**Product: passive shoulder-support exoskeleton**

**Who needs it and why**
- Assembly and maintenance workers who raise their arms all shift tire at the shoulder. They need a worn, unpowered aid that carries part of each arm's weight.

**Support**
- 5.6 N·m at each shoulder with the arm level, at the strongest setting; none with the arm hanging
- Weakest setting 4.5 N·m or less; at least six settings, changed while worn with a common hand tool
- Must not swing by itself while it is put on or taken off
- 2,000 lifts a shift, about 1.3 million in three years

**Freedom**
- Arm from 10° behind hanging to 160° overhead
- 80° out to the side
- 40° inward and outward from straight ahead, with the arm level

**Fit**
- Upper arms 300 to 360 mm round, waists 850 to 1,050 mm
- 80 mm of back-length adjustment
- No more than 75 mm outboard of the upper arm, for work between racks
- Pads at back and arms come off for washing

**Limits**
- Mass 3.0 kg
- Dusty halls with splashes: mechanisms to IP54

**Business**
- 500 a year
- Works cost up to €1,800 each; €50,000 for all tooling
- Maker: a small precision workshop with a sewing room. Its moulds open in a straight line, without sliding cores, and it has no composites shop.

**Design reasoning**

**1. What a raised arm does to the wearer's back**

I put the cuff 192 mm from the shoulder axis, so 5.6 N·m becomes 5.6 / 0.192 = 29 N under each arm, part of which lifts the arm unit itself. With both arms level, 58 N hangs about 310 mm ahead of the back plate: 18 N·m tips the frame forward.

The harder case is an empty arm unit let go. Its springs release about 11.7 J on the way up. Less the work of lifting the unit, some 10 J must be stopped. Over 30° of soft stop that peaks near 40 N·m.

**2. Where the energy lives**

Springs on the back with cables to the arms would lighten the arms. But a cable bent through 180° in all, at a friction of 0.1, loses 27% of its pull. I put the springs in a flat box along each upper arm. The price is about 0.8 kg on each arm, cuff included (estimate).

**3. No push when hanging, full push when level**

A spring pulling on a crank pin gives this curve by itself. With the arm down, the spring line runs through the crank's centre and the torque is zero.

The simplest layout puts the crank on the shoulder axis. There the spring bracket would sweep across the very shaft that must leave the box. So the crank gets its own axis 33 mm further along, driven by 30 and 36 teeth of module 1. The ratio also helps overhead: the crank turns 150°, not 180°. At 1:1 the springs would go slack by 0.3 mm on the lowest setting.

Because the bracket passes over the crank's centre, the crank is built as a small crankshaft with a ball bearing on each side. With the tooth force added, the busier bearing sees about 460 N.

**4. Two springs, side by side**

- Each is 19.2 mm across, with 25 coils of 3.1 mm wire, wound 0.17 mm apart to a free length of 114 mm. At 79.5 GPa in shear these give 8.8 N/mm, and I count on 8.7. A 26th coil would leave only 8.5 N/mm, or 5.5 N·m. One spring of equal stress and stretch would be 27 mm across.
- Arm level, top setting: 27.6 mm of stretch gives 240 N each. 480 N × 14.1 mm × 30/36 = 5.6 N·m.
- Arm down: 38.1 mm gives 331 N each, and about 1,100 MPa in the hooks. A lift to 150° drops that to 430 MPa, over a million times. Hence shot-peened valve spring wire of 1,910 MPa.

**5. Changing the support while it is worn**

Two cams on one shaft push the springs' lower anchor. Eight flats, 1.2 mm apart in height, move it 8.4 mm and give 3.9 to 5.6 N·m. The spring load itself holds each flat, where a screw adjuster of 1 mm pitch would need eight turns. A 6 mm hexagon key enters through the cover; a pointer and ticks show the level. I estimate 5 N·m on the key.

**6. Keeping a loaded spring still**

Swung 20° behind hanging, the springs are past dead centre and press the box on its rear stop with about 2 N·m. A pawl then drops into the crank, worked by a thumb lever at the shoulder end.

Both flexion stops act on an arm pressed on the shoulder shaft, so no blow passes through the gear teeth. The overhead stop is a polyurethane buffer.

**7. Following a shoulder that moves**

Three free joints lie behind the shoulder: a sideways rail, a fore-and-aft pivot for 0 to 90° of raising, and an upright hinge for 45° each way.

The rail gives 110 mm of travel. Two folding links of 70 mm could match it, but their elbow would stand 68 mm behind the joint. Rail, carriage and plate take 20 mm.

In use, about 8 N·m tilts the pivot and the hinge. Their plastic bushes see 12 and 10 MPa. The 40 N·m blow raises the pivot's to about 56 MPa for an instant.

**8. A back frame this shop can afford**

The T-frame is 4.76 mm 7075-T6 plate, laser-cut and bent forward 15° each side. Carbon laminate of equal thickness would save about 100 g of its 220 g, but needs bought-in lay-up and tools. The cost aim decides for plate. The alloy follows from the blow: 40 N·m twists a 32 mm wing root to about 180 MPa in shear, which 6061 wouldn't stand.

Below it, a 25.4 × 12.7 × 2.1 mm 6061 tube runs to the belt. At a height hole 18 N·m gives about 50 MPa. Both empty boxes striking together give 210 MPa, against a yield of 275. A sleeve and a 6 mm index pin set eight heights, 15 mm apart.

**9. Cuff, belt and straps**

The cuff is an open cradle under the arm. A soft tongue and a strap close it on arms of 270 to 400 mm. The belt's ends stand 96 mm apart, and webbing tails close it on 800 to 1,130 mm. There are no cables or hoses.

**10. Dust and splashes**

Only the spring box is sealed; the rails and pivots stay open. A 2 mm sponge gasket is squeezed to 1.3 mm under the cover. Greased sponge rings seal the hub and the cam shaft, so the moulded cover needn't centre on either. An O-ring seals the lock shaft.

**How the pieces are made**

- *Milled aluminium:* housings, bridges, hubs, arms and carriage plates. At 500 a year milling needs no dies; pockets get 2.5 mm corners.
- *Sawn from extrusion:* curved link and height sleeve, each with one constant section.
- *Steel:* gears turned, hobbed, hardened and ground on their journals; cams and crank block milled and hardened.
- *Moulded:* small straight-pull moulds for covers, caps, cuff shells, lumbar plate, slide stop, lever and buffer. The cuff shell draws along the arm, so its holes are drilled afterwards.
- *Soft goods:* foam die-cut, webbing hot-cut and sewn.
- *Bought:* size 12 rails, 6901 and 698 bearings, needle bearings, plain bushes, index pin, ball plungers, buckles, screws.

**Order of assembly**

1. Press each ball bearing on its shaft by the inner ring.
2. On the bench, pin the slack springs into both brackets and join the crankshaft through the upper one.
3. Lay this pack in the housing with the cams on their lowest flat; fit the lock.
4. Mesh the shoulder gear by its timing dimples; fit both bridges.
5. Turn the shaft back to stretch the springs, then fit the buffer, seals and cover.
6. Add hub arm, cap and cuff.
7. Build lumbar plate, tube, T-frame and sleeve; hang the straps; add rails, pivots and links.
8. Screw the locked boxes to their links; add pads and belt.

For service, lock the box, then undo two link screws to take it off. The springs must be slack before a bridge comes off.

**Check against the brief**

- *5.6 N·m level, none hanging:* none hanging is met, 5.6 N·m level is missed. The springs just give it by calculation with 25 coils, but the unit's own 0.8 kg, centred some 110 mm out (estimate), takes about 0.9 N·m and leaves the arm about 4.7, less friction. Stronger springs at no higher hook stress, and room for them, are to be worked out; the spring rate, and the torque left after friction, are to be measured. Behind hanging the springs push the arm back, about 1 N·m at 10°.
- *Weakest setting, number of settings:* met, 3.9 N·m and eight. Key effort to be tested.
- *No swinging when put on or off:* missed. The lock holds the box only if the wearer uses the lever. Forgotten, it lets the box fly up with 10 J, so a sprung catch on the shoulder shaft, not behind the gear teeth, must hold the box at any angle once the arm leaves the cuff. Its shape, its room in the box and what trips it are to be worked out; its strength, and that it stays clear at work, are to be tested.
- *1.3 million lifts:* to be tested; the spring hooks are the weak spot.
- *Arm −10 to 160°, 80° sideways:* met, −20 to 180° and 90°.
- *40° in and out, arm level:* missed. The cuff meets the chest strap at about 35° inward. Beyond about 28° outward the rail runs out and the shoulder must follow. The rail's inner stop already stands at the frame's bend, so a rail longer outward, with the pivot nearer its carriage, and a chest strap nearer the breastbone must free both; their places are to be worked out.
- *Arms, waists, back length:* met, 270 to 400 mm, 800 to 1,130 mm and 105 mm.
- *75 mm outboard:* met, 68 mm from skin to hub cap.
- *Washable pads:* met at back and cuffs, on hook-and-loop.
- *3.0 kg:* missed, about 3.4 kg estimated. A carbon frame alone wouldn't close the gap. Stronger springs, longer rails, dust boots and the self-acting lock will widen it. The boxes and frame must lose the whole excess before release, the frame only where the blow leaves it strength to spare; where is to be worked out.
- *IP54:* missed. The spring boxes are to be tested; the rails and pivots stay open until a coated-cloth boot closes them. Its cut and fixing are to be worked out, and it is to be tested to IP54 and for free movement.
- *Empty-box blow:* buffer and pivot bushes to be tested. The 40 N·m also exceeds the rail carriage's static rating, about 38 N·m in roll for this size, so it needs a softer stop or a stronger carriage. The peaks at the holes of frame and tube, which the 180 and 210 MPa leave out, are still to be calculated.
- *Cost and tooling:* not costed. Plate frame, milled housings and straight-pull moulds serve them. Before release, nine moulded shapes and two extrusion dies must be priced against €50,000, and parts and labour against €1,800.

The changes called for in this list are not yet in the model that follows. The self-acting lock must be in before anyone wears it; springs, rails, pivots, straps, boots, the softer stop or stronger carriage and the weight savings before it is sold.

design.py (build123d, millimetres) builds the pieces and their assembly, and ends with product, the parts list, where each made piece names the folder of its shop programs. Its other words: bodies: what moves as one, the first standing still; joins: how the copies of a body hold; joints: a tree, each at 0 in the pose drawn; after: joints that move first; holds_by: the pair that keeps a setting, or hand, or load; stops: copies that meet at the end of a range; order: each copy with the way it comes from, and how far; show: about six seconds of the product at work; stands: false if it is held, hung or bolted down; carries: the load of its use; yearly: how many are made in a year; spec: the ratings, loads, sizes and flows of such a product; tools: tool points with their payload. Part 1 of 3:

FILE: design.py
"""Passive shoulder exoskeleton: belt, back frame, two free shoulder chains and two spring torque boxes."""
import math
from collections import namedtuple
from functools import cache

from build123d import *


# ---- Pose. The wearer faces +x; sizes are those of the right side, and the left is its mirror image.
SHOULDER_X, SHOULDER_Z = 30, 428  # flexion axis
BOX_Y = 260  # from the spine to the arm side of a torque box: the cuff of the hanging arm passes the trunk's straps
FLEXION = 62  # from the hanging arm
FLEXION_RANGE = (-20, 180)
ABDUCTION_RANGE = 90
ROTATION_RANGE, CROSSING = 45, 120  # each way; at this flexion the arm swings right in over the chest

# ---- Fits
RUN = 0.04  # off a shaft that turns in a bush or slips into a reamed hole
PRESS, STEEL_PRESS = 0.03, 0.01  # off a hole that grips a pin or bearing; off a hole in steel that grips an m6 dowel
JOURNAL_FIT = 0.005  # k5: an inner ring, on which the load goes round, is pressed on; the outer ring slides into an H7 seat
FLOAT = 0.2  # end play
LEAD = 0.4  # lead-in of seats, bores and shaft ends
HEX_PLAY = 0.06  # off a hexagon that drives a broached hub
CORNER = 2.5  # milled inside corners
DRAFT = 1.5
PITCH = {2.5: 0.45, 3: 0.5, 4: 0.7, 5: 0.8, 10: 1}  # ISO coarse threads, and M10 x 1
CLEAR = {2.5: 2.9, 3: 3.4, 4: 4.5, 5: 5.5}  # ISO 273, medium
REAMED = (0.2, 0.6)  # a reamed hole is drilled so much smaller, and deeper if it is blind
SUNK = 2.24  # ISO 10642 head, in diameters
BUSH_FLANGE = 1

# ---- Back frame
BACK_X = -88  # rear face of the T-frame
PLATE = 4.76
PLATE_BEND = 26  # over five thicknesses, for 7075-T6
PLATE_EDGE = 0.4  # chamfer on both faces, for hands and straps
RAIL_Z = 402
WING_Y, WING_SWEEP, WING_L, WING_H, WING_TIP = 40, 15, 190, 32, 22
STEM_W, STEM_Z, STEM_WINDOW = 48, 300, (18, 16, 80)  # window: wide, from, to
EAR_U, EAR_W, EAR_TOP, EAR_BAR, EAR_SLOT = 90, 32, 26, 6, (22, 5)  # slotted lug for the shoulder strap
STRUT_W, STRUT_H, STRUT_WALL, STRUT_EDGE, STRUT_BEND = 25.4, 12.7, 2.1, 2.5, 65  # stock tube: 20 N m give 55 MPa at a height hole
STRUT_TOP, KNEE_Z, STRUT_FOOT, KICK = 400, 160, 112, 18  # the foot follows the sacrum
PIN_Z, PIN_D, HEIGHT_STEP, HEIGHT_RANGE = 338, 6, 15, (-60, 45)  # 288 to 393 from the belt to the flexion axis
PIN_THREAD, PIN_STROKE = 6, 5  # the pulled pin hides in the sleeve's rib
HEIGHT_STOP, STOP_SLOT = (0, STEM_Z + 7), 4.8  # a screw's tip runs in a slot of the strut
SLEEVE_L = RAIL_Z + WING_H / 2 - STEM_Z  # sleeve and stem form a closed section up to the crossbar
SLEEVE_WALL, SLEEVE_FOOT, SLEEVE_RIB, SLEEVE_PLAY = 1.8, 3, (14, 6.4), 0.5
SLEEVE_SCREWS = [(side * 19.5, STEM_Z + z) for side in (-1, 1) for z in (7, SLEEVE_L - WING_H, SLEEVE_L - 7)]
SLEEVE_TOP = STRUT_H + SLEEVE_PLAY + SLEEVE_RIB[1]
LUMBAR_OUTLINE = [(-58, -152, 25), (58, -152, 25), (58, -62, 40), (30, -8, 16), (-30, -8, 16), (-58, -62, 40)]  # from the knee
LUMBAR_WALL, LUMBAR_FLOOR, LUMBAR_RIM, LUMBAR_RIB = 3.4, 2.6, 8, 1.6  # under the strut, in the bays
LUMBAR_SCREWS, NUT_D, NUT_L, NUT_HEAD = [(0, -38), (0, -100)], 6, 10, (9, 1)  # into M4 rivet nuts
POST_HOLE, BELT_POSTS = 4.2, [(x, y) for x in (-38, 38) for y in (-70, -122)]

# ---- Shoulder chain: u runs outward along a wing, w upward from the rail
RAIL_U, RAIL_L, RAIL_W, RAIL_H, RAIL_PITCH, RAIL_SINK = 20, 155, 12, 8, 25, 4.5  # miniature rail size 12
RAIL_MID = RAIL_U + RAIL_L / 2
RAIL_SCREWS = [RAIL_PITCH * (k - 2.5) for k in range(6)]
CARRIAGE_L, CARRIAGE_W, CARRIAGE_H, CARRIAGE_U = 45.4, 27, 13, 94
CARRIAGE_SCREWS = [(u, w) for u in (-10, 10) for w in (-10, 10)]
STOP_L, STOP_W, STOP_H, STOP_WALL, STOP_FLOOR, STOP_SCREW = 12, 22, 12, 2.5, 3.2, 5
BUFFER_D, BUFFER_T, BUFFER_Z = 8, 2, 8
STOP_U = RAIL_L / 2 + BUFFER_T + STOP_L / 2  # from the middle of the rail
CARRIAGE_PLATE_T, CARRIAGE_PLATE_W, PIVOT, PIVOT_R = 7, 30, (71, SHOULDER_Z - RAIL_Z), 17
PIVOT_D, PIVOT_L, COLLAR_D, COLLAR_T = 10, 20, 18, 1.5  # the stud's collar takes the box's moment
HUB_R, HUB_H, HUB_FLARE, HUB_T = 15, 40, 20, PIVOT_L - 2 * BUSH_FLANGE - FLOAT
PEG_D, PEG_L, PEG_SEAT, PEG_R = 5, 16, 9.5, 12  # stop pin of the abduction
HINGE_U, HINGE_D, TONGUE_H, KNUCKLE_R, HEEL = 28, 8, 22, 8, 10
FORK_GAP = TONGUE_H + 2 * BUSH_FLANGE + FLOAT
FORK_DEPTH = 13
LINK_H, LINK_T, LINK_BEND, LINK_END, LINK_CORNER = 46, 4.2, 34, 22.5, 6
LINK_SCREWS = [(-29, -14), (-29, 14)]  # from the flexion axis

# ---- Torque box: x runs from the flexion axis to the elbow, z outward from the arm
BOX_R, BOX_L, BOX_CORNER = 29, 240, 13
BOX_FLARE, BOX_BELLY, BOX_TAPER = 10.5, 370, 3  # a side leaves the hub, swells on this radius and runs in to the elbow
RIM_Z, WALL, FLOOR, HOUSING_EDGE = 15, 1.8, 1.5, 3
GASKET_T, GASKET_W, GASKET_GAP = 2, 3, 1.3  # sponge, which doesn't bow the cover between its screws
COVER_Z = RIM_Z + GASKET_GAP
CROWN_Z, CROWN_SLOPE, COVER_EDGE = 44.5, 1.7, 10
RECESS_Z, RECESS_R, RECESS_WAY, RECESS_RAMP = 41.5, 27, 36, 30  # the link sweeps over this flat
WINDOW_AT, WINDOW_L, WINDOW_W, WINDOW_T, WINDOW_LAP = (217, 12), 25, 6.5, 0.5, 1.5  # over the cams
COVER_SCREWS = [(45.5, 27.6), (125, 25.5), (230, 16.5), (16, -25), (192, -22), (230, -16.5)]
COVER_SCREW_SEAT, INSERT_D, INSERT_L = 4, 4, 6
COVER_BOSS, COVER_BOSS_BORE = (6.8, 7.3), (4.04, 3.54)  # at the tip and at the root

MODULE, SHOULDER_TEETH, SPRING_TEETH, BACKLASH = 1, 30, 36, 0.06
GEAR_X = MODULE * (SHOULDER_TEETH + SPRING_TEETH) / 2
RATIO = SHOULDER_TEETH / SPRING_TEETH
GEAR_Z, GEAR_W = 8, 6
HUB_BEARING, CRANK_BEARING, BEARING_W = (12, 15.8, 24), (8, 11.5, 19), 6  # 6901 and 698: bore, inner ring, outside
HUB_JOURNAL, CRANK_JOURNAL = HUB_BEARING[0] + JOURNAL_FIT, CRANK_BEARING[0] + JOURNAL_FIT
BEARING_Z = (1.5, 31.5)  # in the housing, in the bridge
DECK_Z, SEAT_Z = BEARING_Z[0] + BEARING_W, BEARING_Z[1] + BEARING_W
SHAFT_D, AXLE_D, SHAFT_BORE = 15.2, 11, (9, 25)  # shoulders and lightening bore
MARK_D, MARK_DEPTH, MARK_R = 1.2, 0.3, (12.5, 10.5, 14.4)  # timing dimples: two radii on the shoulder gear, one on the crank block
BRIDGE_Z, BRIDGE_TOP, BRIDGE_SCREW_Z = BEARING_Z[1] + 3, SEAT_Z + 0.9, 29.8
REAR_LEG, FRONT_LEG, LEG_W = (21.5, 190, 25), ((56.5, 27.6), (64.5, 27.6)), 8  # radius, middle and half angle; two ends
VANE_WAY, VANE_L, VANE_W, VANE_HUB, VANE_HEX, VANE_Z = 30, 24, 8, 9.1, 13, (20, 31)  # both flexion stops bear on the link's shaft, not on the teeth
BUMP_X, BUMP_Y, BUMP_T, BUMP_SCREW = -13, (-10.5, -22), 13, (-8.5, -17.5)  # 95 Shore A takes the 10 J of an empty box in 30 degrees, at 40 N m
DOWEL_D, DOWEL_L = 3, 8
CRANK_R, CRANK_PIN_D, CRANK_LOBE, CRANK_DISC = 15, 8, 6, 16
CRANK_Z, CRANK_T, CRANK_SPIGOT, CRANK_DOWEL = 14.5, 3, 8, (-10, 0)
NOTCH_W, NOTCH_R = 5, 12.5
STOP_PIN_D, STOP_PIN_L = 4, 14
BRACKET_T, BRACKET_R, BRACKET_L, NEEDLE_D, HOOK_SLOT, HOOK_PIN_D = 8, 8.5, 23.5, 12, 3.8, 4
SPRING_Z = CRANK_Z + CRANK_T + FLOAT + BRACKET_T / 2
CHEEK_Z, CHEEK_T, CHEEK_R = SPRING_Z + BRACKET_T / 2 + FLOAT, 5.2, 7  # pressed on the crank pin, it grips with 16 N m and carries 4 N m
MANDREL_D = 4  # a mandrel holds both journals in line while the cheek is pressed on
SPRING_Y, SPRING_D, WIRE, COILS = 9.8, 19.2, 3.1, 25  # 8.7 N/mm each: 3.9 to 5.6 N m at 90 degrees
WIRE_GRADE = "VDSiCr to EN 10270-2, 1910 MPa"  # valve spring wire: the hooks bear millions of lifts
SPRING_FREE = 114  # 109.7 with its coils shut; a lift to 150 degrees takes the peened hooks from 1100 to 430 MPa
ANCHOR_X, ANCHOR_D, ANCHOR_L, YOKE_L, YOKE_T, YOKE_PIN = 193, 5, 18, 7, 1.9, (4, 5)
GUIDE_Z = (7.5, 11)  # floor and top of the anchor pin's track
CAM_X, CAM_T, CAM_HEX, LEVELS, CAM_STEP, CAM_LOW, CAM_RISE = 216, 3.8, 9, 8, 40, 8, 1.2
CAM_LIFT = CAM_RISE * (LEVELS - 1)
CAM_HIGH = CAM_LOW + CAM_LIFT
CAM_CORNER, CAM_OVER = (1, 6), 0.6  # the slider climbs over greased corners that grow rounder with the level: 5 N m on the key
LEVEL_STOP, LEVEL_STOP_SEAT = (CAM_X + 14.8, -10), 9.3  # a pin bars the step from the top level to the lowest
SPACER_D, SLIDER_T, SLIDER_W, SLIDER_HEAD = 12.4, 3.6, 18, (4, 15)
CAM_STACK = HOOK_SLOT + 2 * CAM_T
CAMSHAFT_D, CAMSHAFT_Z, CAM_JOURNAL, CAM_COLLAR = 10, (10.3, 37.8), 8, (14, 1)  # its black end lies flush in the cover
KEY_AF, KEY_DEPTH, POINTER_WAY, TICK = 6, 6, 120, (6.6, 8.8, 0.8, 0.3)  # socket for an ISO 2936 key; ticks: from, to, wide, deep
CAM_BRIDGE_Z, CAM_BRIDGE_T = SPRING_Z + CAM_STACK / 2 + CAM_COLLAR[1] + FLOAT + BUSH_FLANGE, 4
CAM_LEG = (200, 206, 19.2)  # dowel, screw, to each side
LOCK_AT, LOCK_D, LOCK_HEX, LOCK_SWING, LOCK_BOSS = (15, 20), 8, 6, 13, 7
LOCK_RECESS, LOCK_SEAL_Z, PAWL_R, PAWL_T, PAWL_PLAY = 5.6, 10, 5.5, 2.66, 0.35  # the lever lies sunk in the arm side
LEVER_L, LEVER_HUB, LEVER_T, LEVER_TAB = 47, 5.5, 3.2, 8  # its thumb tab stands beyond the round end, over the shoulder
LEVER_WAY = 180 - LOCK_SWING / 2
DETENT_R, PLUNGER_D, PLUNGER_L, BALL_D, BALL_OUT, DIMPLE_D = 11, 5, 12, 3, 0.9, 2.6  # the dimples meet in a ridge
HUB_HEX, NECK_D, SHAFT_GAP = 10, 15.6, 0.8  # the cover stands clear of both shafts
HUB_SEAL, CAM_SEAL = (NECK_D - 0.6, 28, 2), (CAMSHAFT_D - 0.6, 17, 3)  # greased sponge rings between the bridges and the cover: bore, outside, thick
ARM_Z, ARM_T, ARM_R, ARM_L, ARM_FLOOR = CROWN_Z, 6, 20, 35, 2.5
ARM_TOP = ARM_Z + ARM_T
CAP_H, CAP_WALL, CAP_NOSE, CAP_SCREWS = 5.5, 1.8, (25, -32, 4), [(-17, -10), (-17, 10)]  # nose: reach, way, radius
CAP_DOME = (7, 16.5, 2.2)  # radius of its crown and of its foot, rise

# ---- Cuff
CUFF_X, CUFF_Y, CUFF_R, CUFF_PAD_T, CUFF_W = 192, -20, 52, 6, 72  # CUFF_R: over the pad
SHELL_W, SHELL_T, SHELL_WRAP, SHELL_FOOT, SHELL_DRAFT = 56, 3.6, 100, 40, 0.75  # an open cradle: tape and strap close it round arms of 270 to 400
CUFF_SCREWS = [(CUFF_X + x, y) for x in (-14, 14) for y in (-12.5, 12.5)]
DRIVER_D = 6.5  # the shell leaves a cover screw free
CLAMP_Y, CLAMP_Z, CLAMP_L, CLAMP_W, CLAMP_T, CLAMP_PITCH = CUFF_Y + CUFF_R, 9.5, 44, 10, 1.9, 10
CUFF_STRAP_T, HOOK_TAPE_W = 1.5, 55
RIVET_D, RIVET_GRIP, RIVET_WAY, RIVET_PITCH = 3, 4.4, 65, 44  # two rivets keep the hook tape from peeling off the shell

# ---- Garment
BELT_Z, BELT_T, BELT_PAD_T, CUSHION_T, STRAP_PAD_T, STRAP_W = 80, 2, 6, 10, 5, 54
BELT_PLAN = [(-15, -160, 85), (95, -130, 55), (125, -68, 70)]  # corners after the rear one: x, y, radius
BELT_REAR = (92, 60)  # rear corner: from the spine, radius
BELT_GAP = 96  # between its ends; with the tails of the webbing it closes on 800 to 1130
TAPE_T, TAPE_W, BELT_TAPE_W = 1, 20, 38
SEAM = 0.02  # between two layers of one tape
Buckle = namedtuple("Buckle", "strap w h length socket slot bar wall ring slots")
BELT_BUCKLE = Buckle(38, 43.5, 8.5, 79, 49, 4, 4, 1.5, 7.5, (6, 14))  # a ladder lock at each end
STRAP_BUCKLE = Buckle(20, 26, 7.5, 42, 27, 3.2, 2.8, 1.3, 5, (4.4,))
ADJUSTER_L = 28

DOWN = (Align.CENTER, Align.CENTER, Align.MAX)
UP = (Align.CENTER, Align.CENTER, Align.MIN)
FLIP = Rot(180, 0, 0)


def sin(angle):
    return math.sin(math.radians(angle))


def cos(angle):
    return math.cos(math.radians(angle))


def tan(angle):
    return math.tan(math.radians(angle))


def polar(radius, angle, about=(0, 0)):
    return (about[0] + radius * cos(angle), about[1] + radius * sin(angle))


def point(frame, x=0, y=0, z=0):
    return (frame * Pos(x, y, z)).position


def way(frame, x=0, y=0, z=1):
    return point(frame, x, y, z) - frame.position


# ---- Frames of the links, from the belt to the cuff
BACK = Plane((BACK_X, 0, 0), (0, -1, 0), (-1, 0, 0)).location
LUMBAR = BACK * Pos(0, KNEE_Z) * Rot(-KICK, 0, 0)
WING = BACK * Pos(WING_Y, RAIL_Z) * Rot(0, WING_SWEEP, 0)
CARRIAGE = WING * Pos(CARRIAGE_U, 0)
STUD = CARRIAGE * Pos(*PIVOT, CARRIAGE_H + CARRIAGE_PLATE_T)
HUB = STUD * Pos(0, 0, COLLAR_T + PIVOT_L / 2)
HINGE = Pos(point(HUB, HINGE_U))
SHOULDER = Pos(SHOULDER_X, -BOX_Y, SHOULDER_Z) * Rot(90, 0, 0)
BOX = SHOULDER * Rot(0, 0, FLEXION - 90)
CRANK = BOX * Pos(GEAR_X, 0) * Rot(0, 0, 180 + FLEXION * RATIO)
CRANK_PIN = polar(CRANK_R, 180 + FLEXION * RATIO, (GEAR_X, 0))
SPRING_WAY = math.degrees(math.atan2(-CRANK_PIN[1], ANCHOR_X - CRANK_PIN[0]))
UPPER = BOX * Pos(*CRANK_PIN, SPRING_Z) * Rot(0, 0, SPRING_WAY)
SLIDER = BOX * Pos(ANCHOR_X, 0, SPRING_Z)
LOWER = SLIDER * Rot(0, 0, SPRING_WAY)
CAM = BOX * Pos(CAM_X, 0)
LOCK = BOX * Pos(*LOCK_AT) * Rot(0, 0, LEVER_WAY + LOCK_SWING / 2)
DETENT_AT = polar(DETENT_R, LEVER_WAY, LOCK_AT)
CUFF = BOX * Plane((CUFF_X, CUFF_Y, -CUFF_R - SHELL_T), (0, 0, 1), (-1, 0, 0)).location  # x to the box, z along the arm
SPRING_FROM = BRACKET_L - (HOOK_PIN_D + WIRE) / 2
SPRING_L = math.dist(CRANK_PIN, (ANCHOR_X, 0)) - SPRING_FROM - YOKE_L + (YOKE_PIN[1] + WIRE) / 2


# ---- Features that several pieces share
Holes = namedtuple("Holes", "name kind d depth spots z mouth face blind", defaults=(0, Pos(), False))  # they run down the z of face


def sink(*patterns):
    """Cuts patterns of holes, each with its chamfer or countersink; a blind thread is drilled three pitches deeper."""
    for holes in patterns:
        with Locations(*[holes.face * Pos(x, y, holes.z) for x, y in holes.spots]):
            Cylinder(holes.d / 2, holes.depth, align=DOWN, mode=Mode.SUBTRACT)
            if holes.mouth:
                Cone(holes.d / 2, holes.mouth / 2, (holes.mouth - holes.d) / 2, align=DOWN, mode=Mode.SUBTRACT)
            if holes.kind == "tap" and holes.blind:
                Cylinder((holes.d - PITCH[holes.d]) / 2, holes.depth + 3 * PITCH[holes.d], align=DOWN, mode=Mode.SUBTRACT)
            if holes.kind == "ream" and holes.blind:
                Cylinder(round(holes.d - REAMED[0], 1) / 2, holes.depth + REAMED[1], align=DOWN, mode=Mode.SUBTRACT)


def below(spots):
    """The same spots as seen from the underside, for holes on the face FLIP."""
    return [(x, -y) for x, y in spots]


def outline(corners):
    """A face from corners (x, y) or (x, y, radius)."""
    turn = sum(a[0] * b[1] - a[1] * b[0] for a, b in zip(corners, [*corners[1:], corners[0]]))
    with BuildSketch() as sketch:
        Polygon(*[c[:2] for c in corners[:: 1 if turn > 0 else -1]], align=None)
        for x, y, radius in (c for c in corners if len(c) > 2):
            fillet(sketch.vertices().sort_by_distance((x, y, 0))[0], radius)
    return sketch.face()


def twin(corners):
    """Corners of one half, followed by their mirror image across x."""
    return [*corners, *[(c[0], -c[1], *c[2:]) for c in corners[::-1] if c[1]]]


def lever(a, radius_a, b, radius_b):
    """Two circles and the tangents between them."""
    heading = math.degrees(math.atan2(b[1] - a[1], b[0] - a[0]))
    spread = math.degrees(math.acos((radius_a - radius_b) / math.dist(a, b)))
    a1, a2, b1, b2 = (polar(r, heading + s * spread, c) for c, r in ((a, radius_a), (b, radius_b)) for s in (1, -1))
    with BuildSketch() as sketch:
        with BuildLine():
            ThreePointArc(a1, polar(-radius_a, heading, a), a2)
            Line(a2, b2)
            ThreePointArc(b2, polar(radius_b, heading, b), b1)
            Line(b1, a1)
        make_face()
    return sketch.face()


def arc_slot(centre, radius, start, end, width):
    with BuildSketch() as sketch:
        with BuildLine():
            for r in (radius - width / 2, radius + width / 2):
                CenterArc(centre, r, start, end - start)
            for angle, out in ((start, -90), (end, 90)):
                tip = polar(width / 2, angle + out, polar(radius, angle, centre))
                ThreePointArc(polar(radius - width / 2, angle, centre), tip, polar(radius + width / 2, angle, centre))
        make_face()
    return sketch.face()


def corners_of(sketch, convex):
    """The sharp vertices of a sketch that point out of it (convex) or into it."""
    found = []
    for face in sketch.faces():
        for vertex in face.vertices():
            at = Vector(vertex)
            legs = [e % 0 if (e @ 0 - at).length < 1e-4 else -(e % 1) for e in face.edges() if min((e @ k - at).length for k in (0, 1)) < 1e-4]
            if len(legs) == 2 and (legs[0] + legs[1]).length > 0.05 and face.is_inside(at + (legs[0] + legs[1]).normalized() * 0.05) == convex:
                found.append(vertex)
    return found


def turned(profile):
    """Revolves a profile of (diameter, z) about z."""
    with BuildSketch(Plane.XZ) as section:
        add(outline([(d / 2, z) for d, z in profile]))
    revolve(section.sketch, Axis.Z)


def shaft_end(d, z, toward, lead=LEAD):
    """The chamfered end of a turned profile; toward is -1 at its start and 1 at its end."""
    return [(d, z - toward * lead), (d - 2 * lead, z), (0, z)][::toward]


def seal_groove(d, bore, z, cord):
    """An ISO 3601 groove in a shaft of diameter d, for a cord that is squeezed by a fifth."""
    root, half = round(bore - 2 * cord * 0.8, 1), {1: 1.3, 1.5: 2}[cord] / 2
    return [(d, z - half), (root, z - half), (root, z + half), (d, z + half)]


def hexagon(af, z, depth, x=0):
    """A hexagon socket from z downward, or upward if depth is negative."""
    with BuildSketch(Plane((x, 0, z))) as section:
        RegularPolygon(af / 2, 6, major_radius=False)
    extrude(section.sketch, amount=-depth, mode=Mode.SUBTRACT)


def flats(af, z0, z1):
    """Six flats on a round shaft."""
    with BuildSketch(Plane.XY.offset(z0)) as section:
        Circle(af)
        RegularPolygon((af - HEX_PLAY) / 2, 6, major_radius=False, mode=Mode.SUBTRACT)
    extrude(section.sketch, amount=z1 - z0, mode=Mode.SUBTRACT)


def slab(face, z0, z1, mode=Mode.ADD, taper=0):
    extrude([Pos(0, 0, z0) * f for f in (face if isinstance(face, list) else [face])], amount=abs(z1 - z0), dir=(0, 0, z1 - z0), taper=taper, mode=mode)


def gear(teeth):
    """A 20 degree involute gear with a tooth on +x."""
    pitch = MODULE * teeth / 2
    base, root, tip = pitch * cos(20), pitch - 1.25 * MODULE, pitch + MODULE

    def half(radius):
        pressure = math.acos(min(base / radius, 1))
        return math.degrees((math.pi * MODULE / 2 - BACKLASH) / (2 * pitch) + tan(20) - math.radians(20) - math.tan(pressure) + pressure)

    with BuildSketch() as sketch:
        with BuildLine():
            for k in range(teeth):
                mid, after = 360 * k / teeth, 360 * (k + 1) / teeth
                for side in (-1, 1):
                    Line(*[polar(r, mid + side * half(r)) for r in (root, base)])
                    ThreePointArc(*[polar(r, mid + side * half(r)) for r in (base, pitch, tip)])
                RadiusArc(polar(tip, mid + half(tip)), polar(tip, mid - half(tip)), tip)
                RadiusArc(polar(root, after - half(root)), polar(root, mid + half(root)), root)
        make_face()
    return sketch.face()


def other_hand(piece):
    with BuildPart() as part:
        add(mirror(piece, about=Plane.XZ, mode=Mode.PRIVATE))
    return part.part


# ---- Sheet and cloth: a flat blank on z = 0, and its folds in order
Fold = namedtuple("Fold", "at way angle radius length")  # where it begins in the flat, and the way across it
Blank = namedtuple("Blank", "face t folds base", defaults=((), 0))  # base: the facet that stays in place
Drape = namedtuple("Drape", "place folds marks")


def fold(at, across, angle, radius, t, k=0.5):
    return Fold(Vector(at), Vector(across), angle, radius, math.radians(abs(angle)) * (radius + k * t))


def bent(bend, t, share=1):
    """Takes the flat beyond a share of a fold to where it lies when folded."""
    centre = bend.at + Vector(0, 0, bend.radius + t if bend.angle > 0 else -bend.radius)
    turn = Location((0, 0, 0), tuple(bend.way.cross(Vector(0, 0, 1))), bend.angle * share)
    return Pos(centre) * turn * Pos(-centre - bend.way * bend.length * share)


def facets(folds, t, base=0):
    places = [Pos()]
    for bend in folds:
        places.append(places[-1] * bent(bend, t))
    return [places[base].inverse() * place for place in places]


def fold_up(blank):
    """Extrudes the flats of a blank, and revolves or lofts its bends."""
    face, t, folds, base = blank
    rest, places, solids = face, facets(folds, t, base), []
    for bend, place in zip(folds, places):
        start, along = Plane(bend.at, z_dir=bend.way), bend.way.cross(Vector(0, 0, 1))
        solids += [place * Solid.extrude(flat, (0, 0, t)) for flat in rest.split(start, Keep.BOTTOM).faces()]
        count, sections, spans = max(6, round(bend.length / 2.5)), [], set()
        for k in range(count + 1):
            on = bend.at + bend.way * bend.length * k / count
            cut = sorted((Vector(v) - on).dot(along) for v in (rest & Edge.make_line(on - along * 600, on + along * 600)).vertices())
            a, b = on + along * cut[0], on + along * cut[-1]
            spans.add((round(cut[0], 4), round(cut[-1], 4)))
            sections.append(bent(bend, t, k / count) * Wire.make_polygon([a, b, b + (0, 0, t), a + (0, 0, t)]))
        axis = Axis(bend.at + (0, 0, bend.radius + t if bend.angle > 0 else -bend.radius), along * bend.angle)
        solids.append(place * (Solid.revolve(Face(sections[0]), abs(bend.angle), axis) if len(spans) == 1 else Solid.make_loft(sections)))
        rest = rest.split(start.offset(bend.length), Keep.TOP).faces()[0]
    add(solids[0].fuse(*solids[1:], places[-1] * Solid.extrude(rest, (0, 0, t)), glue=True, tol=1e-3))


def runs(steps, t):
    """Square folds from steps of (flat length, angle, inner radius), and where the last one ends."""
    folds, x = [], 0
    for flat, angle, radius in steps:
        folds.append(fold((x + flat, 0), (1, 0), angle, radius, t))
        x += flat + folds[-1].length
    return folds, x


def drape(stations, t, lift=0):
    """Lays a band over stations (point, radius there, normal of the next facet), lift above that surface.
    Without a normal it runs on as a straight tape does. The marks are the stations in the flat."""
    points = [Vector(s[0]) for s in stations]
    ways = [(b - a).normalized() for a, b in zip(points, points[1:])]
    square = lambda normal, to: (Vector(normal) - to * Vector(normal).dot(to)).normalized()
    normal = square(stations[0][2], ways[0])
    first = place = Plane(points[0] + normal * lift, ways[0], normal).location
    folds, marks = [], [Vector()]
    for (_, radius, *given), at, come, go in zip(stations[1:], points[1:], ways, ways[1:]):
        axis = normal.cross(square(given[0], go) if given else go - come).normalized()
        across, onward = square(come, axis), square(go, axis)
        angle = math.degrees(math.atan2(onward.dot(normal), onward.dot(across)))
        begin = point(place.inverse(), *(at - across * radius * tan(abs(angle) / 2)))
        inner = radius - lift - t if angle > 0 else radius + lift
        folds.append(fold((begin.X, begin.Y), tuple(way(place.inverse(), *across))[:2], angle, inner, t))
        marks.append(folds[-1].at + folds[-1].way * folds[-1].length / 2)
        place = place * bent(folds[-1], t)
        normal = way(place)
    end = point(place.inverse(), *points[-1])
    return Drape(first, folds, [*marks, Vector(end.X, end.Y)])


def beside(marks, k, offset, on=0):
    """A point of a band's edge: offset to the left of mark k, and so far on along the band."""
    ahead = ((marks[min(k + 1, len(marks) - 1)] - marks[max(k - 1, 0)])).normalized()
    return marks[k] + ahead * on + Vector(-ahead.Y, ahead.X) * offset


def tape(length, width, corner=0.5):
    return outline(twin([(0, -width / 2, corner), (length, -width / 2, corner)]))


# ---- Back frame
def wing_face(side):
    """The rear face of a wing in the T-frame's own coordinates, where x is side * u."""
    return Pos(side * WING_Y, RAIL_Z, PLATE) * Rot(0, side * WING_SWEEP, 0)


WING_SCREWS = [(RAIL_MID + u, 0) for u in RAIL_SCREWS] + [(RAIL_MID + end * STOP_U, w) for end in (-1, 1) for w in (-STOP_SCREW, STOP_SCREW)]
T_FRAME_HOLES = [
    Holes("sleeve and stop screws", "tap", 4, PLATE, [*SLEEVE_SCREWS, HEIGHT_STOP], PLATE),
    *[Holes("rail and stop screws", "tap", 3, PLATE, [(side * u, w) for u, w in WING_SCREWS], 0, face=wing_face(side)) for side in (-1, 1)],
]


def blank_t_frame():
    setback = (PLATE_BEND + PLATE) * tan(WING_SWEEP / 2)
    right = fold((WING_Y - setback, RAIL_Z), (1, 0), -WING_SWEEP, PLATE_BEND, PLATE)
    left = right._replace(at=Vector(-right.at.X - right.length, RAIL_Z))
    wing = right.at.X + right.length - setback  # where u = 0 lies in the flat
    low, high = RAIL_Z - WING_H / 2, RAIL_Z + WING_H / 2
    half = [
        (STEM_W / 2, STEM_Z, 4), (STEM_W / 2, low, 9), (wing + RAIL_U, low),
        (wing + WING_L, RAIL_Z - WING_TIP / 2, 4), (wing + WING_L, RAIL_Z + WING_TIP / 2, 4),
        (wing + EAR_U + EAR_W / 2, RAIL_Z + WING_TIP / 2, 6), (wing + EAR_U + EAR_W / 2, RAIL_Z + EAR_TOP, 5),
        (wing + EAR_U - EAR_W / 2, RAIL_Z + EAR_TOP, 5), (wing + EAR_U - EAR_W / 2, RAIL_Z + WING_TIP / 2, 6), (wing + RAIL_U, high),
    ]
    with BuildSketch() as flat:
        add(outline(half + [(-c[0], *c[1:]) for c in half[::-1]]))
        with Locations((0, STEM_Z + (STEM_WINDOW[1] + STEM_WINDOW[2]) / 2)):
            SlotOverall(STEM_WINDOW[2] - STEM_WINDOW[1], STEM_WINDOW[0], rotation=90, mode=Mode.SUBTRACT)
        with Locations(*[(side * (wing + EAR_U), RAIL_Z + EAR_TOP - EAR_BAR - EAR_SLOT[1] / 2) for side in (-1, 1)]):
            RectangleRounded(*EAR_SLOT, 1, mode=Mode.SUBTRACT)
    return Blank(flat.face(), PLATE, [left, right], 1)


def cut_edges(plate, side):
    """The edges round the upper (1) or lower (-1) face of a plate with shallow bends."""
    edges = [edge for face in plate.faces() if side * face.normal_at().Z > cos(45) for edge in face.edges()]
    return [edge for edge in edges if edges.count(edge) == 1]


def make_t_frame():
    with BuildPart() as frame:
        fold_up(blank_t_frame())
        chamfer(cut_edges(frame.part, 1) + cut_edges(frame.part, -1), PLATE_EDGE)
        sink(*T_FRAME_HOLES)
    return frame.part


STRUT_HOLES = [
    Holes("height holes", "drill", PIN_D + 0.1, STRUT_WALL, [(0, PIN_Z + z) for z in range(HEIGHT_RANGE[0], HEIGHT_RANGE[1] + 1, HEIGHT_STEP)], STRUT_H, PIN_D + 0.6),
    Holes("rivet nuts", "drill", NUT_D, STRUT_WALL, below(LUMBAR_SCREWS), 0, face=BACK.inverse() * LUMBAR * FLIP),
]
STRUT_SLOT = [(0, HEIGHT_STOP[1] + end - math.copysign(STOP_SLOT / 2 - 2, end)) for end in HEIGHT_RANGE]  # it ends on the M4 screw
STRUT_RUN = [(0, STRUT_TOP, STRUT_H / 2), (0, KNEE_Z + STRUT_H / 2 * tan(KICK / 2), STRUT_H / 2), tuple(point(BACK.inverse() * LUMBAR, 0, -STRUT_FOOT, STRUT_H / 2))]


def make_lower_strut():
    with BuildPart() as strut:
        with BuildLine() as run:
            FilletPolyline(*STRUT_RUN, radius=STRUT_BEND)
        with BuildSketch(Plane(STRUT_RUN[0], (1, 0, 0), (0, -1, 0))) as section:
            RectangleRounded(STRUT_W, STRUT_H, STRUT_EDGE)
            offset(amount=-STRUT_WALL, mode=Mode.SUBTRACT)
        sweep(section.sketch, run.wire())
        slab(lever(STRUT_SLOT[0], STOP_SLOT / 2, STRUT_SLOT[1], STOP_SLOT / 2), 0, STRUT_WALL, Mode.SUBTRACT)
        sink(*STRUT_HOLES)
    return strut.part


SLEEVE_HOLES = [
    Holes("screw holes", "drill", CLEAR[4], SLEEVE_FOOT, [(x, y - STEM_Z) for x, y in SLEEVE_SCREWS], SLEEVE_FOOT),
    Holes("height pin", "tap", 10, SLEEVE_RIB[1], [(0, PIN_Z - STEM_Z)], SLEEVE_TOP),
]


def sleeve_section():
    """A hat section, as (height, across)."""
    deep, wide = STRUT_H + SLEEVE_PLAY, (STRUT_W + SLEEVE_PLAY) / 2 + 0.1
    back, side, rib = deep + SLEEVE_WALL, wide + SLEEVE_WALL, SLEEVE_RIB[0] / 2
    return outline(twin([
        (deep, wide, 0.4), (0, wide, 0.4), (0, STEM_W / 2, 0.5), (SLEEVE_FOOT, STEM_W / 2, 1), (SLEEVE_FOOT, side, 0.6),
        (back, side, 2), (back, rib + 2, 2), (SLEEVE_TOP, rib, 1), ]))


def make_height_sleeve():
    with BuildPart() as sleeve:
        extrude(Plane.ZX * sleeve_section(), amount=SLEEVE_L)
        sink(*SLEEVE_HOLES)
    return sleeve.part


def lumbar_pins():
    """The room of the countersunk screws."""
    with BuildPart() as pins:
        with Locations(*LUMBAR_SCREWS):
            Cylinder(CLEAR[4] / 2, LUMBAR_WALL, align=UP)
            Cone(2 * SUNK, CLEAR[4] / 2, 2 * SUNK - CLEAR[4] / 2, align=UP)
    return pins.part


def make_lumbar_plate():
    with BuildPart() as plate:
        slab(outline(LUMBAR_OUTLINE), 0, LUMBAR_RIM, taper=DRAFT)
        fillet(plate.edges().group_by(Axis.Z)[-1], 0.8)
        channel = STRUT_W / 2 + 0.4
        with BuildSketch() as bays:
            offset(outline(LUMBAR_OUTLINE), -LUMBAR_RIB - 0.4)
            Rectangle(2 * (channel + LUMBAR_RIB), 400, mode=Mode.SUBTRACT)
            with Locations((0, (BELT_POSTS[0][1] + BELT_POSTS[1][1]) / 2)):
                Rectangle(200, LUMBAR_RIB, mode=Mode.SUBTRACT)
        foot = LUMBAR_OUTLINE[0][1] + LUMBAR_RIB + 0.4
        for bay in bays.faces():
            slab(Face(bay.outer_wire().offset_2d(-2).offset_2d(2)), LUMBAR_RIM, LUMBAR_FLOOR, Mode.SUBTRACT, DRAFT)
        slab(outline([(-channel, 0), (channel, 0), (channel, foot, 3), (-channel, foot, 3)]), LUMBAR_RIM, LUMBAR_WALL, Mode.SUBTRACT, DRAFT)
        fillet(plate.edges().filter_by_position(Axis.Z, LUMBAR_FLOOR - 0.1, LUMBAR_FLOOR + 0.1), 0.8)
        add(lumbar_pins(), mode=Mode.SUBTRACT)
        sink(Holes("belt posts", "cored", POST_HOLE, LUMBAR_FLOOR, BELT_POSTS, LUMBAR_FLOOR))
        sink(Holes("heads of the rivet nuts", "cored", NUT_HEAD[0] + 1, NUT_HEAD[1], LUMBAR_SCREWS, LUMBAR_WALL))
    return plate.part


# ---- Shoulder chain
def make_slide_stop():
    with BuildPart() as stop:
        with BuildSketch():
            RectangleRounded(STOP_L, STOP_W, 3)
        extrude(amount=STOP_H, taper=DRAFT)
        with BuildSketch(Plane.XY.offset(STOP_FLOOR)):
            RectangleRounded(STOP_L - 2 * STOP_WALL, STOP_W - 2 * STOP_WALL, 1.5)
        extrude(amount=STOP_H, taper=-DRAFT, mode=Mode.SUBTRACT)
        fillet(stop.edges().filter_by_position(Axis.Z, STOP_FLOOR - 0.1, STOP_FLOOR + 0.1), 0.7)
        sink(Holes("screws", "cored", CLEAR[3], STOP_FLOOR, [(0, -STOP_SCREW), (0, STOP_SCREW)], STOP_FLOOR))
    return stop.part


CARRIAGE_PLATE_HOLES = [
    Holes("carriage screws", "drill", CLEAR[3], CARRIAGE_PLATE_T, CARRIAGE_SCREWS, CARRIAGE_PLATE_T / 2),
    Holes("lightening holes", "drill", 10, CARRIAGE_PLATE_T, [(PIVOT[0] * share, PIVOT[1] * share) for share in (0, 0.35, 0.55, 0.75)], CARRIAGE_PLATE_T / 2),
    Holes("pivot", "ream", PIVOT_D, CARRIAGE_PLATE_T, [PIVOT], CARRIAGE_PLATE_T / 2),
]


def make_carriage_plate():
    slack = math.degrees(0.3 / PEG_R)  # the slot is 0.6 wider than its pin, and ends on it
    half = CARRIAGE_PLATE_W / 2
    with BuildPart() as plate:
        with BuildSketch() as plan:
            add(outline([(-half, -half, 5), (half, -half, 5), (half, half), (-half, half, 5)]))
            add(lever((0, 2), 10, PIVOT, PIVOT_R))
            fillet(corners_of(plan, False), 5)
            add(arc_slot(PIVOT, PEG_R, slack, ABDUCTION_RANGE - slack, PEG_D + 0.6), mode=Mode.SUBTRACT)
        extrude(amount=CARRIAGE_PLATE_T / 2, both=True)
        sink(*CARRIAGE_PLATE_HOLES)
    return plate.part


STUD_ENDS = (0.3 - CARRIAGE_PLATE_T, COLLAR_T + PIVOT_L)
PIVOT_STUD = [
    *shaft_end(PIVOT_D - RUN, STUD_ENDS[0], -1), (PIVOT_D - RUN, 0), (COLLAR_D, 0), (COLLAR_D, COLLAR_T),
    (PIVOT_D - RUN, COLLAR_T), *shaft_end(PIVOT_D - RUN, STUD_ENDS[1], 1),
]
PIVOT_STUD_HOLES = [
    Holes("hub screw", "tap", 5, 8.2, [(0, 0)], STUD_ENDS[1], blind=True),
    Holes("plate screw", "tap", 5, 8.2, [(0, 0)], -STUD_ENDS[0], face=FLIP, blind=True),
]


def make_pivot_stud():
    with BuildPart() as stud:
        turned(PIVOT_STUD)
        sink(*PIVOT_STUD_HOLES)
    return stud.part


HUB_HOLES = [
    Holes("pivot bore", "ream", PIVOT_D + 2, HUB_T, [(0, 0)], HUB_T / 2, PIVOT_D + 2.6, FLIP),
    Holes("stop pin", "ream", PEG_D - PRESS, PEG_SEAT, [(PEG_R, 0)], HUB_T / 2, PEG_D + 0.6, FLIP, True),
    Holes("hinge bore", "ream", HINGE_D + 2, TONGUE_H, [(HINGE_U, 0)], TONGUE_H / 2, HINGE_D + 2.6, Rot(-90, 0, 0)),
]
HUB_SHOULDER = HINGE_U - KNUCKLE_R - 0.15  # the heels of the link's fork stop on it


def make_abduction_hub():
    with BuildPart() as hub:
        with BuildSketch():
            Circle(HUB_R)
            x, y = polar(HUB_R, 90 + HUB_FLARE)
            add(outline(twin([(x, y), (x + (HUB_H / 2 - y) / tan(HUB_FLARE), HUB_H / 2, 10), (HINGE_U + HUB_T / 2, HUB_H / 2)])))
        extrude(amount=HUB_T / 2, both=True)
        with BuildSketch(Plane.XZ):  # the tongue is round about the hinge
            with Locations((HINGE_U, 0)):
                Rectangle(HUB_T, 2 * HUB_T, align=(Align.MIN, Align.CENTER))
                Circle(HUB_T / 2, mode=Mode.SUBTRACT)
        extrude(amount=HUB_R, both=True, mode=Mode.SUBTRACT)
        with Locations(*[(HUB_SHOULDER, side * (TONGUE_H + HUB_R) / 2) for side in (-1, 1)]):
            Box(2 * HUB_T, HUB_R, HUB_T, align=(Align.MIN, Align.CENTER, Align.CENTER), mode=Mode.SUBTRACT)
        sink(*HUB_HOLES)
    return hub.part


LINK_LAP = HINGE.inverse() * SHOULDER  # the flexion axis in the link's own coordinates
LINK_HOLES = [
    Holes("hinge bore", "ream", HINGE_D, LINK_H, [(0, 0)], LINK_H / 2, HINGE_D + 2 * LEAD),
    Holes("screw holes", "drill", CLEAR[5], LINK_T, LINK_SCREWS, ARM_TOP + LINK_T, face=LINK_LAP),
]


def link_section():
    """The link from above: a knuckle with two heels, and a wall that curves round the shoulder."""
    out = WING_SWEEP - 90
    end = point(LINK_LAP, -LINK_END, 0, ARM_TOP + LINK_T / 2)
    sides = []
    for side in (-1, 1):
        shift = polar(side * LINK_T / 2, out + 90)
        y = end.Y + side * LINK_T / 2
        tangent = polar(KNUCKLE_R, out + 180 - side * ROTATION_RANGE)
        heel = polar(HEEL, out + side * (90 - ROTATION_RANGE), tangent)
        sides.append([(*heel, 1), (*polar(20, out, shift), 25), (*polar((y - shift[1]) / sin(out), out, shift), LINK_BEND - side * LINK_T / 2), (end.X, y, 0.8)])
    return outline([(*polar(-KNUCKLE_R / cos(ROTATION_RANGE), out), KNUCKLE_R), *sides[0], *sides[1][::-1]])


def make_curved_link():
    with BuildPart() as link:
        slab(link_section(), -LINK_H / 2, LINK_H / 2)
        with Locations((0, -FORK_DEPTH)):
            Box(4 * KNUCKLE_R, 4 * KNUCKLE_R, FORK_GAP, align=(Align.CENTER, Align.MIN, Align.CENTER), mode=Mode.SUBTRACT)
        with BuildSketch(Plane(LINK_LAP).offset(ARM_TOP)):  # round corners at the front
            with Locations(*[(-LINK_END, side * LINK_H / 2) for side in (-1, 1)]):
                Rectangle(2 * LINK_CORNER, 2 * LINK_CORNER)
            with Locations(*[(-LINK_END - LINK_CORNER, side * (LINK_H / 2 - LINK_CORNER)) for side in (-1, 1)]):
                Circle(LINK_CORNER, mode=Mode.SUBTRACT)
        extrude(amount=2 * LINK_T, both=True, mode=Mode.SUBTRACT)
        sink(*LINK_HOLES)
    return link.part


CLIP_GROOVE, CLIP_D, CLIP_T, CLIP_SLOT = 6, 12, 0.7, 0.8  # DIN 6799 for an 8 mm shaft
CLIP_Z = LINK_H + FLOAT  # from under the pin's head
HINGE_PIN = [
    *shaft_end(12, -2, -1), (12, 0), (HINGE_D - RUN, 0), (HINGE_D - RUN, CLIP_Z), (CLIP_GROOVE, CLIP_Z),
    (CLIP_GROOVE, CLIP_Z + CLIP_SLOT), (HINGE_D - RUN, CLIP_Z + CLIP_SLOT), *shaft_end(HINGE_D - RUN, CLIP_Z + 3, 1, 2 * LEAD),
]


def make_hinge_pin():
    with BuildPart() as pin:
        turned(HINGE_PIN)
    return pin.part


NECK_L = ARM_Z - SEAT_Z  # the neck seats on the bearing's inner ring
HUB_HEX_L = NECK_L + ARM_T - ARM_FLOOR - 1
HUB_ARM_HOLES = [
    Holes("pilot of the broach", "flat", HUB_HEX, HUB_HEX_L + 1, [(0, 0)], NECK_L, HUB_HEX + 2, FLIP, True),
    Holes("centre screw", "drill", CLEAR[4], NECK_L + ARM_T, [(0, 0)], NECK_L, face=FLIP),
    Holes("link screws", "tap", 5, ARM_T, LINK_SCREWS, ARM_T),
    Holes("cap screws", "tap", 2.5, ARM_T, CAP_SCREWS, ARM_T),
    Holes("lightening holes", "flat", 8, ARM_T - 1.5, [polar(13.5, 45 * k) for k in range(-2, 3)], ARM_T, blind=True),
]


def make_hub_arm():
    with BuildPart() as arm:
        with BuildSketch():
            Circle(ARM_R)
            add(outline(twin([(0, ARM_R), (-ARM_L, ARM_R, 5)])))
        extrude(amount=ARM_T)
        Cylinder(NECK_D / 2, NECK_L, align=DOWN)
        sink(*HUB_ARM_HOLES)
        hexagon(HUB_HEX, -NECK_L, -HUB_HEX_L)
    return arm.part


@cache
def cap_skin(inset):
    """The hub cap as a solid: a dome with a nose that points at the cover's step."""
    reach, heading, radius = CAP_NOSE
    with BuildPart() as skin:
        with BuildSketch():
            add(lever((0, 0), ARM_R - inset, polar(reach - radius, heading), radius - inset))
            add(outline(twin([(0, ARM_R - inset), (0.5 + inset - LINK_END, ARM_R - inset, 6 - inset)])))
        extrude(amount=CAP_H - inset, taper=2 * DRAFT)
        fillet(skin.edges().group_by(Axis.Z)[-1], 2.5 - inset)
        crown, foot, rise = CAP_DOME
        with BuildSketch(Plane.XZ.shift_origin((0, 0, CAP_H - inset))):
            with BuildLine():
                dome = TangentArc((crown, rise), (foot - inset, 0), tangent=(1, 0))
                Polyline(dome @ 0, (0, rise), (0, 0), dome @ 1)
            make_face()
        revolve(axis=Axis.Z)
    return skin.part


CAP_POSTS = [((0, 0), 11.6, 8.4), *[(spot, 7.2, CLEAR[2.5]) for spot in CAP_SCREWS]]  # place, outside, bore


def cap_hollow():
    with BuildPart() as hollow:
        add(cap_skin(CAP_WALL))
        for spot, outside, _ in CAP_POSTS:
            with Locations(spot):
                Cone(outside / 2, outside / 2 + 2 * CAP_H * tan(DRAFT), 2 * CAP_H, align=UP, mode=Mode.SUBTRACT)
    return hollow.part


def make_hub_cap_right():
    with BuildPart() as cap:
        add(cap_skin(0))
        add(cap_hollow(), mode=Mode.SUBTRACT)
        for spot, _, bore in CAP_POSTS:
            with Locations(spot):
                Cone(bore / 2, bore / 2 + 2 * CAP_H * tan(DRAFT), 2 * CAP_H, align=UP, mode=Mode.SUBTRACT)
    return cap.part


def make_hub_cap_left():
    return other_hand(make_hub_cap_right())


# ---- Torque box: housing and cover
@cache
def box_plan(inset=0):
    with BuildSketch() as plan:
        with BuildLine():
            hub = CenterArc((0, 0), BOX_R - inset, 90 + BOX_FLARE, 180 - 2 * BOX_FLARE)
            centre = polar(BOX_R - BOX_BELLY, 90 + BOX_FLARE)
            waist = polar(BOX_BELLY - BOX_CORNER, 90 - BOX_TAPER, centre)
            corner = polar((BOX_L - BOX_CORNER - waist[0]) / cos(BOX_TAPER), -BOX_TAPER, waist)
            belly = CenterArc(centre, BOX_BELLY - inset, 90 - BOX_TAPER, BOX_TAPER + BOX_FLARE)
            elbow = CenterArc(corner, BOX_CORNER - inset, 0, 90 - BOX_TAPER)
            side = Line(elbow @ 1, belly @ 0)
            mirror([belly, elbow, side], about=Plane.XZ)
            Line(elbow @ 0, (BOX_L - inset, -corner[1]))
        make_face()
    face = plan.face()
    return face if face.normal_at().Z > 0 else -face


BRIDGE_SCREWS = [*[polar(REAR_LEG[0], REAR_LEG[1] + side * REAR_LEG[2]) for side in (-1, 1)], FRONT_LEG[0]]
BRIDGE_DOWELS = [polar(*REAR_LEG[:2]), FRONT_LEG[1]]
CAM_DOWELS, CAM_SCREWS = ([(x, side * CAM_LEG[2]) for side in (-1, 1)] for x in CAM_LEG[:2])
CLAMP_FACE = Pos(CUFF_X, CLAMP_Y, CLAMP_Z) * Rot(-90, 0, 0)
CLAMP_SCREWS = [(CLAMP_PITCH * k, 0) for k in (-1, 0, 1)]
LOCK_BOSS_Z = CRANK_Z - FLOAT / 2
HOUSING_HOLES = [
    *[Holes("bearing seat", "bore", size[2], BEARING_W, [(x, 0)], DECK_Z, size[2] + 2 * LEAD, blind=True) for x, size in ((0, HUB_BEARING), (GEAR_X, CRANK_BEARING))],
    Holes("cam bush seat", "bore", CAM_JOURNAL + 2, RIM_Z - GUIDE_Z[0], [(CAM_X, 0)], RIM_Z, CAM_JOURNAL + 2 + 2 * LEAD, blind=True),
    Holes("lock bore", "ream", LOCK_D, LOCK_BOSS_Z - LOCK_RECESS, [LOCK_AT], LOCK_BOSS_Z, LOCK_D + 2 * LEAD),
    Holes("cover screws", "drill", CLEAR[3], RIM_Z, COVER_SCREWS, RIM_Z),
    Holes("lightening holes", "flat", 6, RIM_Z - DECK_Z, [polar(22.5, angle) for angle in (102, 123, 144)], RIM_Z, blind=True),
    Holes("bridge screws", "tap", 3, 7, BRIDGE_SCREWS + CAM_SCREWS, RIM_Z, blind=True),
    Holes("dowels", "ream", DOWEL_D - PRESS, 4.5, BRIDGE_DOWELS + CAM_DOWELS, RIM_Z, DOWEL_D + 0.6, blind=True),
    Holes("level stop", "ream", STOP_PIN_D - PRESS, LEVEL_STOP_SEAT, [LEVEL_STOP], RIM_Z, STOP_PIN_D + 0.6, blind=True),
    Holes("cover screw heads", "flat", 6, COVER_SCREW_SEAT, below(COVER_SCREWS), 0, face=FLIP, blind=True),
    Holes("detent", "tap", PLUNGER_D, RIM_Z - LOCK_RECESS, below([DETENT_AT]), -LOCK_RECESS, face=FLIP),
    Holes("cuff screws", "tap", 4, 7.5, below(CUFF_SCREWS), 0, face=FLIP, blind=True),
    Holes("strap clamp screws", "tap", 3, 5.5, CLAMP_SCREWS, 0, face=CLAMP_FACE, blind=True),
]


def post(x0, x1, y):
    """A post about the spots from x0 to x1, which runs out into the nearer side wall."""
    r = LEG_W / 2
    near, far = y - math.copysign(r, y), math.copysign(2 * BOX_R, y)
    return outline([(x0 - r, far), (x0 - r, near, r - 0.1), (x1 + r, near, r - 0.1), (x1 + r, far)])


def less(room, posts):
    """What is left of a pocket beside these posts, with a cutter's radius in its corners."""
    with BuildSketch() as left:
        add(room)
        for shape in posts:
            add(shape, mode=Mode.SUBTRACT)
    return [face.fillet_2d(CORNER, corners_of(face, True)) for face in left.faces() if face.area > 100]

@cache
def make_housing_right():
    far, inner, clamp, track = 2 * BOX_R, REAR_LEG[0] - LEG_W / 2, CLAMP_Y - 8.5, (ANCHOR_D + FLOAT) / 2
    rear = outline([(LOCK_AT[0] - PAWL_R - 1, far), (LOCK_AT[0] - PAWL_R - 1, inner, 2), (0, inner), (0, 0), (BUMP_X + 1, 0), (BUMP_X + 1, -far), (-far, -far), (-far, far)])
    rim = less(box_plan(WALL), [  # posts for both bridges and the cover, and the camshaft's boss
        rear - Face(Wire.make_circle(inner)), post(COVER_SCREWS[0][0], *FRONT_LEG[1]),
        *[post(x, x, y) for x, y in COVER_SCREWS[1:4:2]], post(COVER_SCREWS[4][0], CAM_LEG[1], -CAM_LEG[2]), post(CAM_LEG[0] - CORNER, *CAM_LEG[1:]),
        *[post(x, BOX_L + 9, y) for x, y in (COVER_SCREWS[2], (COVER_SCREWS[5][0], LEVEL_STOP[1]))],
        post(CUFF_X - CLAMP_PITCH, CUFF_X + CLAMP_PITCH, clamp + LEG_W / 2), Face(Wire.make_circle(CAM_JOURNAL / 2 + 3.6, Plane((CAM_X, 0, 0)))),
    ])
    boss = LOCK_AT[0] + LOCK_BOSS
    lock = less(rim, [outline([(0, far), (0, inner), (LOCK_AT[0] - 9, inner, 5), (boss, LOCK_AT[1] - 13.5, LOCK_BOSS), (boss, far)])])
    ribs = less(lock, [  # a spine carries the anchor pin's track, and two posts and a rib the cuff
        lever((ANCHOR_X - CAM_LIFT, 0), track + 2, (CAM_X, 0), track + 2), *[post(x, x, y) for x, y in CUFF_SCREWS[:2]], post(CUFF_SCREWS[0][0], COVER_SCREWS[4][0] + 5, -CAM_LEG[2]),
        outline(twin([(CUFF_SCREWS[2][0] - LEG_W / 2, far), (CUFF_SCREWS[2][0] + LEG_W / 2, far)])),
    ])
    deck = less(ribs, [  # it holds both bearings, and roofs the lever's recess
        lever((0, 0), HUB_BEARING[2] / 2 + 3, (GEAR_X, 0), CRANK_BEARING[2] / 2 + 3),
        outline([(boss + 3, far), (boss + 3, 0), (0, 0), polar(far, 240), (-far, -far), (-far, far)]),
    ])
    with BuildPart() as housing:
        slab(box_plan(), 0, RIM_Z)
        fillet(housing.edges().group_by(Axis.Z)[0], HOUSING_EDGE)
        with BuildSketch() as pad:  # seat of the cuff strap
            add(box_plan())
            add(outline([(CUFF_X + side * x, *rest) for side in (-1, 1) for x, *rest in [(CLAMP_L / 2 + 21, CLAMP_Y - 12), (CLAMP_L / 2 + 1, CLAMP_Y, 3)][::side]]))
            fillet(corners_of(pad, False), 5)
        slab(pad.face(), HOUSING_EDGE, RIM_Z)
        steps = (RIM_Z, LOCK_BOSS_Z, GUIDE_Z[1], DECK_Z, FLOOR)
        for pocket, z0, z1 in zip((rim, lock, ribs, deck), steps, steps[1:]):
            slab(pocket, z0, z1, Mode.SUBTRACT)
        for x, size in ((0, HUB_BEARING), (GEAR_X, CRANK_BEARING)):  # the inner rings run free
            with Locations((x, 0, DECK_Z)):
                Cylinder(size[2] / 2 - 2, BEARING_W + 0.5, align=DOWN, mode=Mode.SUBTRACT)
        slab(lever((ANCHOR_X - CAM_LIFT, 0), track, (ANCHOR_X + CAM_OVER, 0), track), *GUIDE_Z, Mode.SUBTRACT)
        with BuildSketch() as recess:  # its straight wall stops the open lever
            add(lever(LOCK_AT, LEVER_HUB + 0.6, (LOCK_AT[0], far), LEVER_HUB + 0.6))
            with Locations((LOCK_AT[0], LOCK_AT[1] - LEVER_HUB)):
                Rectangle(far, far, align=(Align.MAX, Align.MIN))
        extrude(recess.sketch, amount=LOCK_RECESS, mode=Mode.SUBTRACT)
        sink(*HOUSING_HOLES)
    return housing.part


def make_housing_left():
    return other_hand(make_housing_right())


CROWN = Pos(0, 0, CROWN_Z) * Rot(0, CROWN_SLOPE, 0)
WINDOW = CROWN * Pos(*WINDOW_AT, -WINDOW_T)


@cache
def cover_skin(inset):
    """The cover as a solid, or with an inset the room inside it."""
    with BuildPart() as skin:
        extrude(Pos(0, 0, COVER_Z) * box_plan(inset), amount=CROWN_Z - COVER_Z + 2, taper=DRAFT)
        split(bisect_by=Plane(CROWN).offset(-inset), keep=Keep.BOTTOM)
        fillet(skin.faces().sort_by(Axis.Z)[-1].edges(), COVER_EDGE - inset)
        foot = RECESS_R + inset * tan(RECESS_RAMP / 2)
        with BuildSketch(Plane.XZ.rotated((0, 0, RECESS_WAY))):
            add(outline([(-2 * BOX_R, RECESS_Z - inset), (foot, RECESS_Z - inset), polar(20, RECESS_RAMP, (foot, RECESS_Z - inset)), (-2 * BOX_R, RECESS_Z + 10)]))
        extrude(amount=3 * BOX_R, both=True, mode=Mode.SUBTRACT)
        if not inset:  # a rim under the hub arm keeps dirt from the seal
            turned([(2 * ARM_R - 2.8, RECESS_Z - 1), (2 * ARM_R + 0.4, RECESS_Z - 1), (2 * ARM_R, ARM_Z - 0.7), (2 * ARM_R - 2.4, ARM_Z - 0.7)])
    return skin.part


@cache
def cover_hollow():
    """The room under the cover, about six cored bosses that ribs tie to the wall."""
    with BuildPart() as hollow:
        add(cover_skin(WALL))
        for x, y in COVER_SCREWS:
            with BuildSketch(Plane.XZ.offset(-y)) as rib:
                add(outline([(x - 0.6, COVER_Z + 1), (x + 0.6, COVER_Z + 1), (x + 0.85, CROWN_Z), (x - 0.85, CROWN_Z)]))
            extrude(rib.sketch, amount=-math.copysign(10, y), mode=Mode.SUBTRACT)
        with Locations(*[(x, y, COVER_Z) for x, y in COVER_SCREWS]):
            Cone(*[d / 2 for d in COVER_BOSS], CROWN_Z - COVER_Z, align=UP, mode=Mode.SUBTRACT)
            Cone(*[d / 2 for d in COVER_BOSS_BORE], CROWN_Z - COVER_Z, align=UP)
        with Locations((CAM_X, 0, CAM_BRIDGE_TOP + 0.7 * CAM_SEAL[2])):  # a level seat for the camshaft's seal
            Cone(CAM_SEAL[1] / 2, CAM_SEAL[1] / 2 + 1, WALL, align=UP, mode=Mode.SUBTRACT)
        add(cover_skin(WALL), mode=Mode.INTERSECT)
    return hollow.part


@cache
def cover_openings():
    with BuildPart() as openings:
        for x, z, d in ((0, RECESS_Z, NECK_D), (CAM_X, CAMSHAFT_Z[1], CAMSHAFT_D)):
            with Locations((x, 0, z)):
                Cone(d / 2 + SHAFT_GAP - 0.2, d / 2 + SHAFT_GAP + 0.3, 8)
        with BuildSketch(Plane(CROWN * Pos(CAM_X / cos(CROWN_SLOPE), 0, -TICK[3]))):  # a tick for each level
            with PolarLocations((TICK[0] + TICK[1]) / 2, LEVELS, POINTER_WAY, CAM_STEP * LEVELS):
                Rectangle(TICK[1] - TICK[0], TICK[2])
        extrude(amount=2 * TICK[3], taper=-10)
        with BuildSketch(Plane(WINDOW)):
            SlotOverall(WINDOW_L + FLOAT, WINDOW_W + FLOAT)
        extrude(amount=2 * WINDOW_T, taper=-5)
        with BuildSketch(Plane(WINDOW)):
            SlotOverall(WINDOW_L - 2 * WINDOW_LAP, WINDOW_W - 2 * WINDOW_LAP)
        extrude(amount=-WALL, taper=5)
    return openings.part


@cache
def make_cover_right():
    with BuildPart() as cover:
        add(cover_skin(0))
        add(cover_hollow(), mode=Mode.SUBTRACT)
        tips = [face for face in cover.faces().group_by(Axis.Z)[0] if face.area < 100]
        extrude(tips, amount=GASKET_GAP)  # the bosses seat on the housing and set the gasket's squeeze
        add(cover_openings(), mode=Mode.SUBTRACT)
    return cover.part


def make_cover_left():
    return other_hand(make_cover_right())


def blank_level_window():
    with BuildSketch() as flat:
        SlotOverall(WINDOW_L, WINDOW_W)
    return Blank(flat.face(), WINDOW_T)


def make_level_window():
    with BuildPart() as window:
        slab(blank_level_window().face, 0, WINDOW_T)
    return window.part


def blank_cover_gasket():
    with BuildSketch() as flat:
        add(box_plan())
        add(box_plan(GASKET_W), mode=Mode.SUBTRACT)
    return Blank(flat.face(), GASKET_T)


def make_cover_gasket():
    with BuildPart() as gasket:
        slab(blank_cover_gasket().face, 0, GASKET_T)
    return gasket.part


def sponge_ring(bore, outside, t):
    with BuildSketch() as flat:
        Circle(outside / 2)
        Circle(bore / 2, mode=Mode.SUBTRACT)
    return Blank(flat.face(), t)


def make_hub_seal():
    with BuildPart() as seal:
        slab(sponge_ring(*HUB_SEAL).face, 0, HUB_SEAL[2])
    return seal.part


def make_camshaft_seal():
    with BuildPart() as seal:
        slab(sponge_ring(*CAM_SEAL).face, 0, CAM_SEAL[2])
    return seal.part


VANE_ENDS = [VANE_WAY + 90 - limit for limit in FLEXION_RANGE]  # the stop arm's way in the box, swung back and overhead
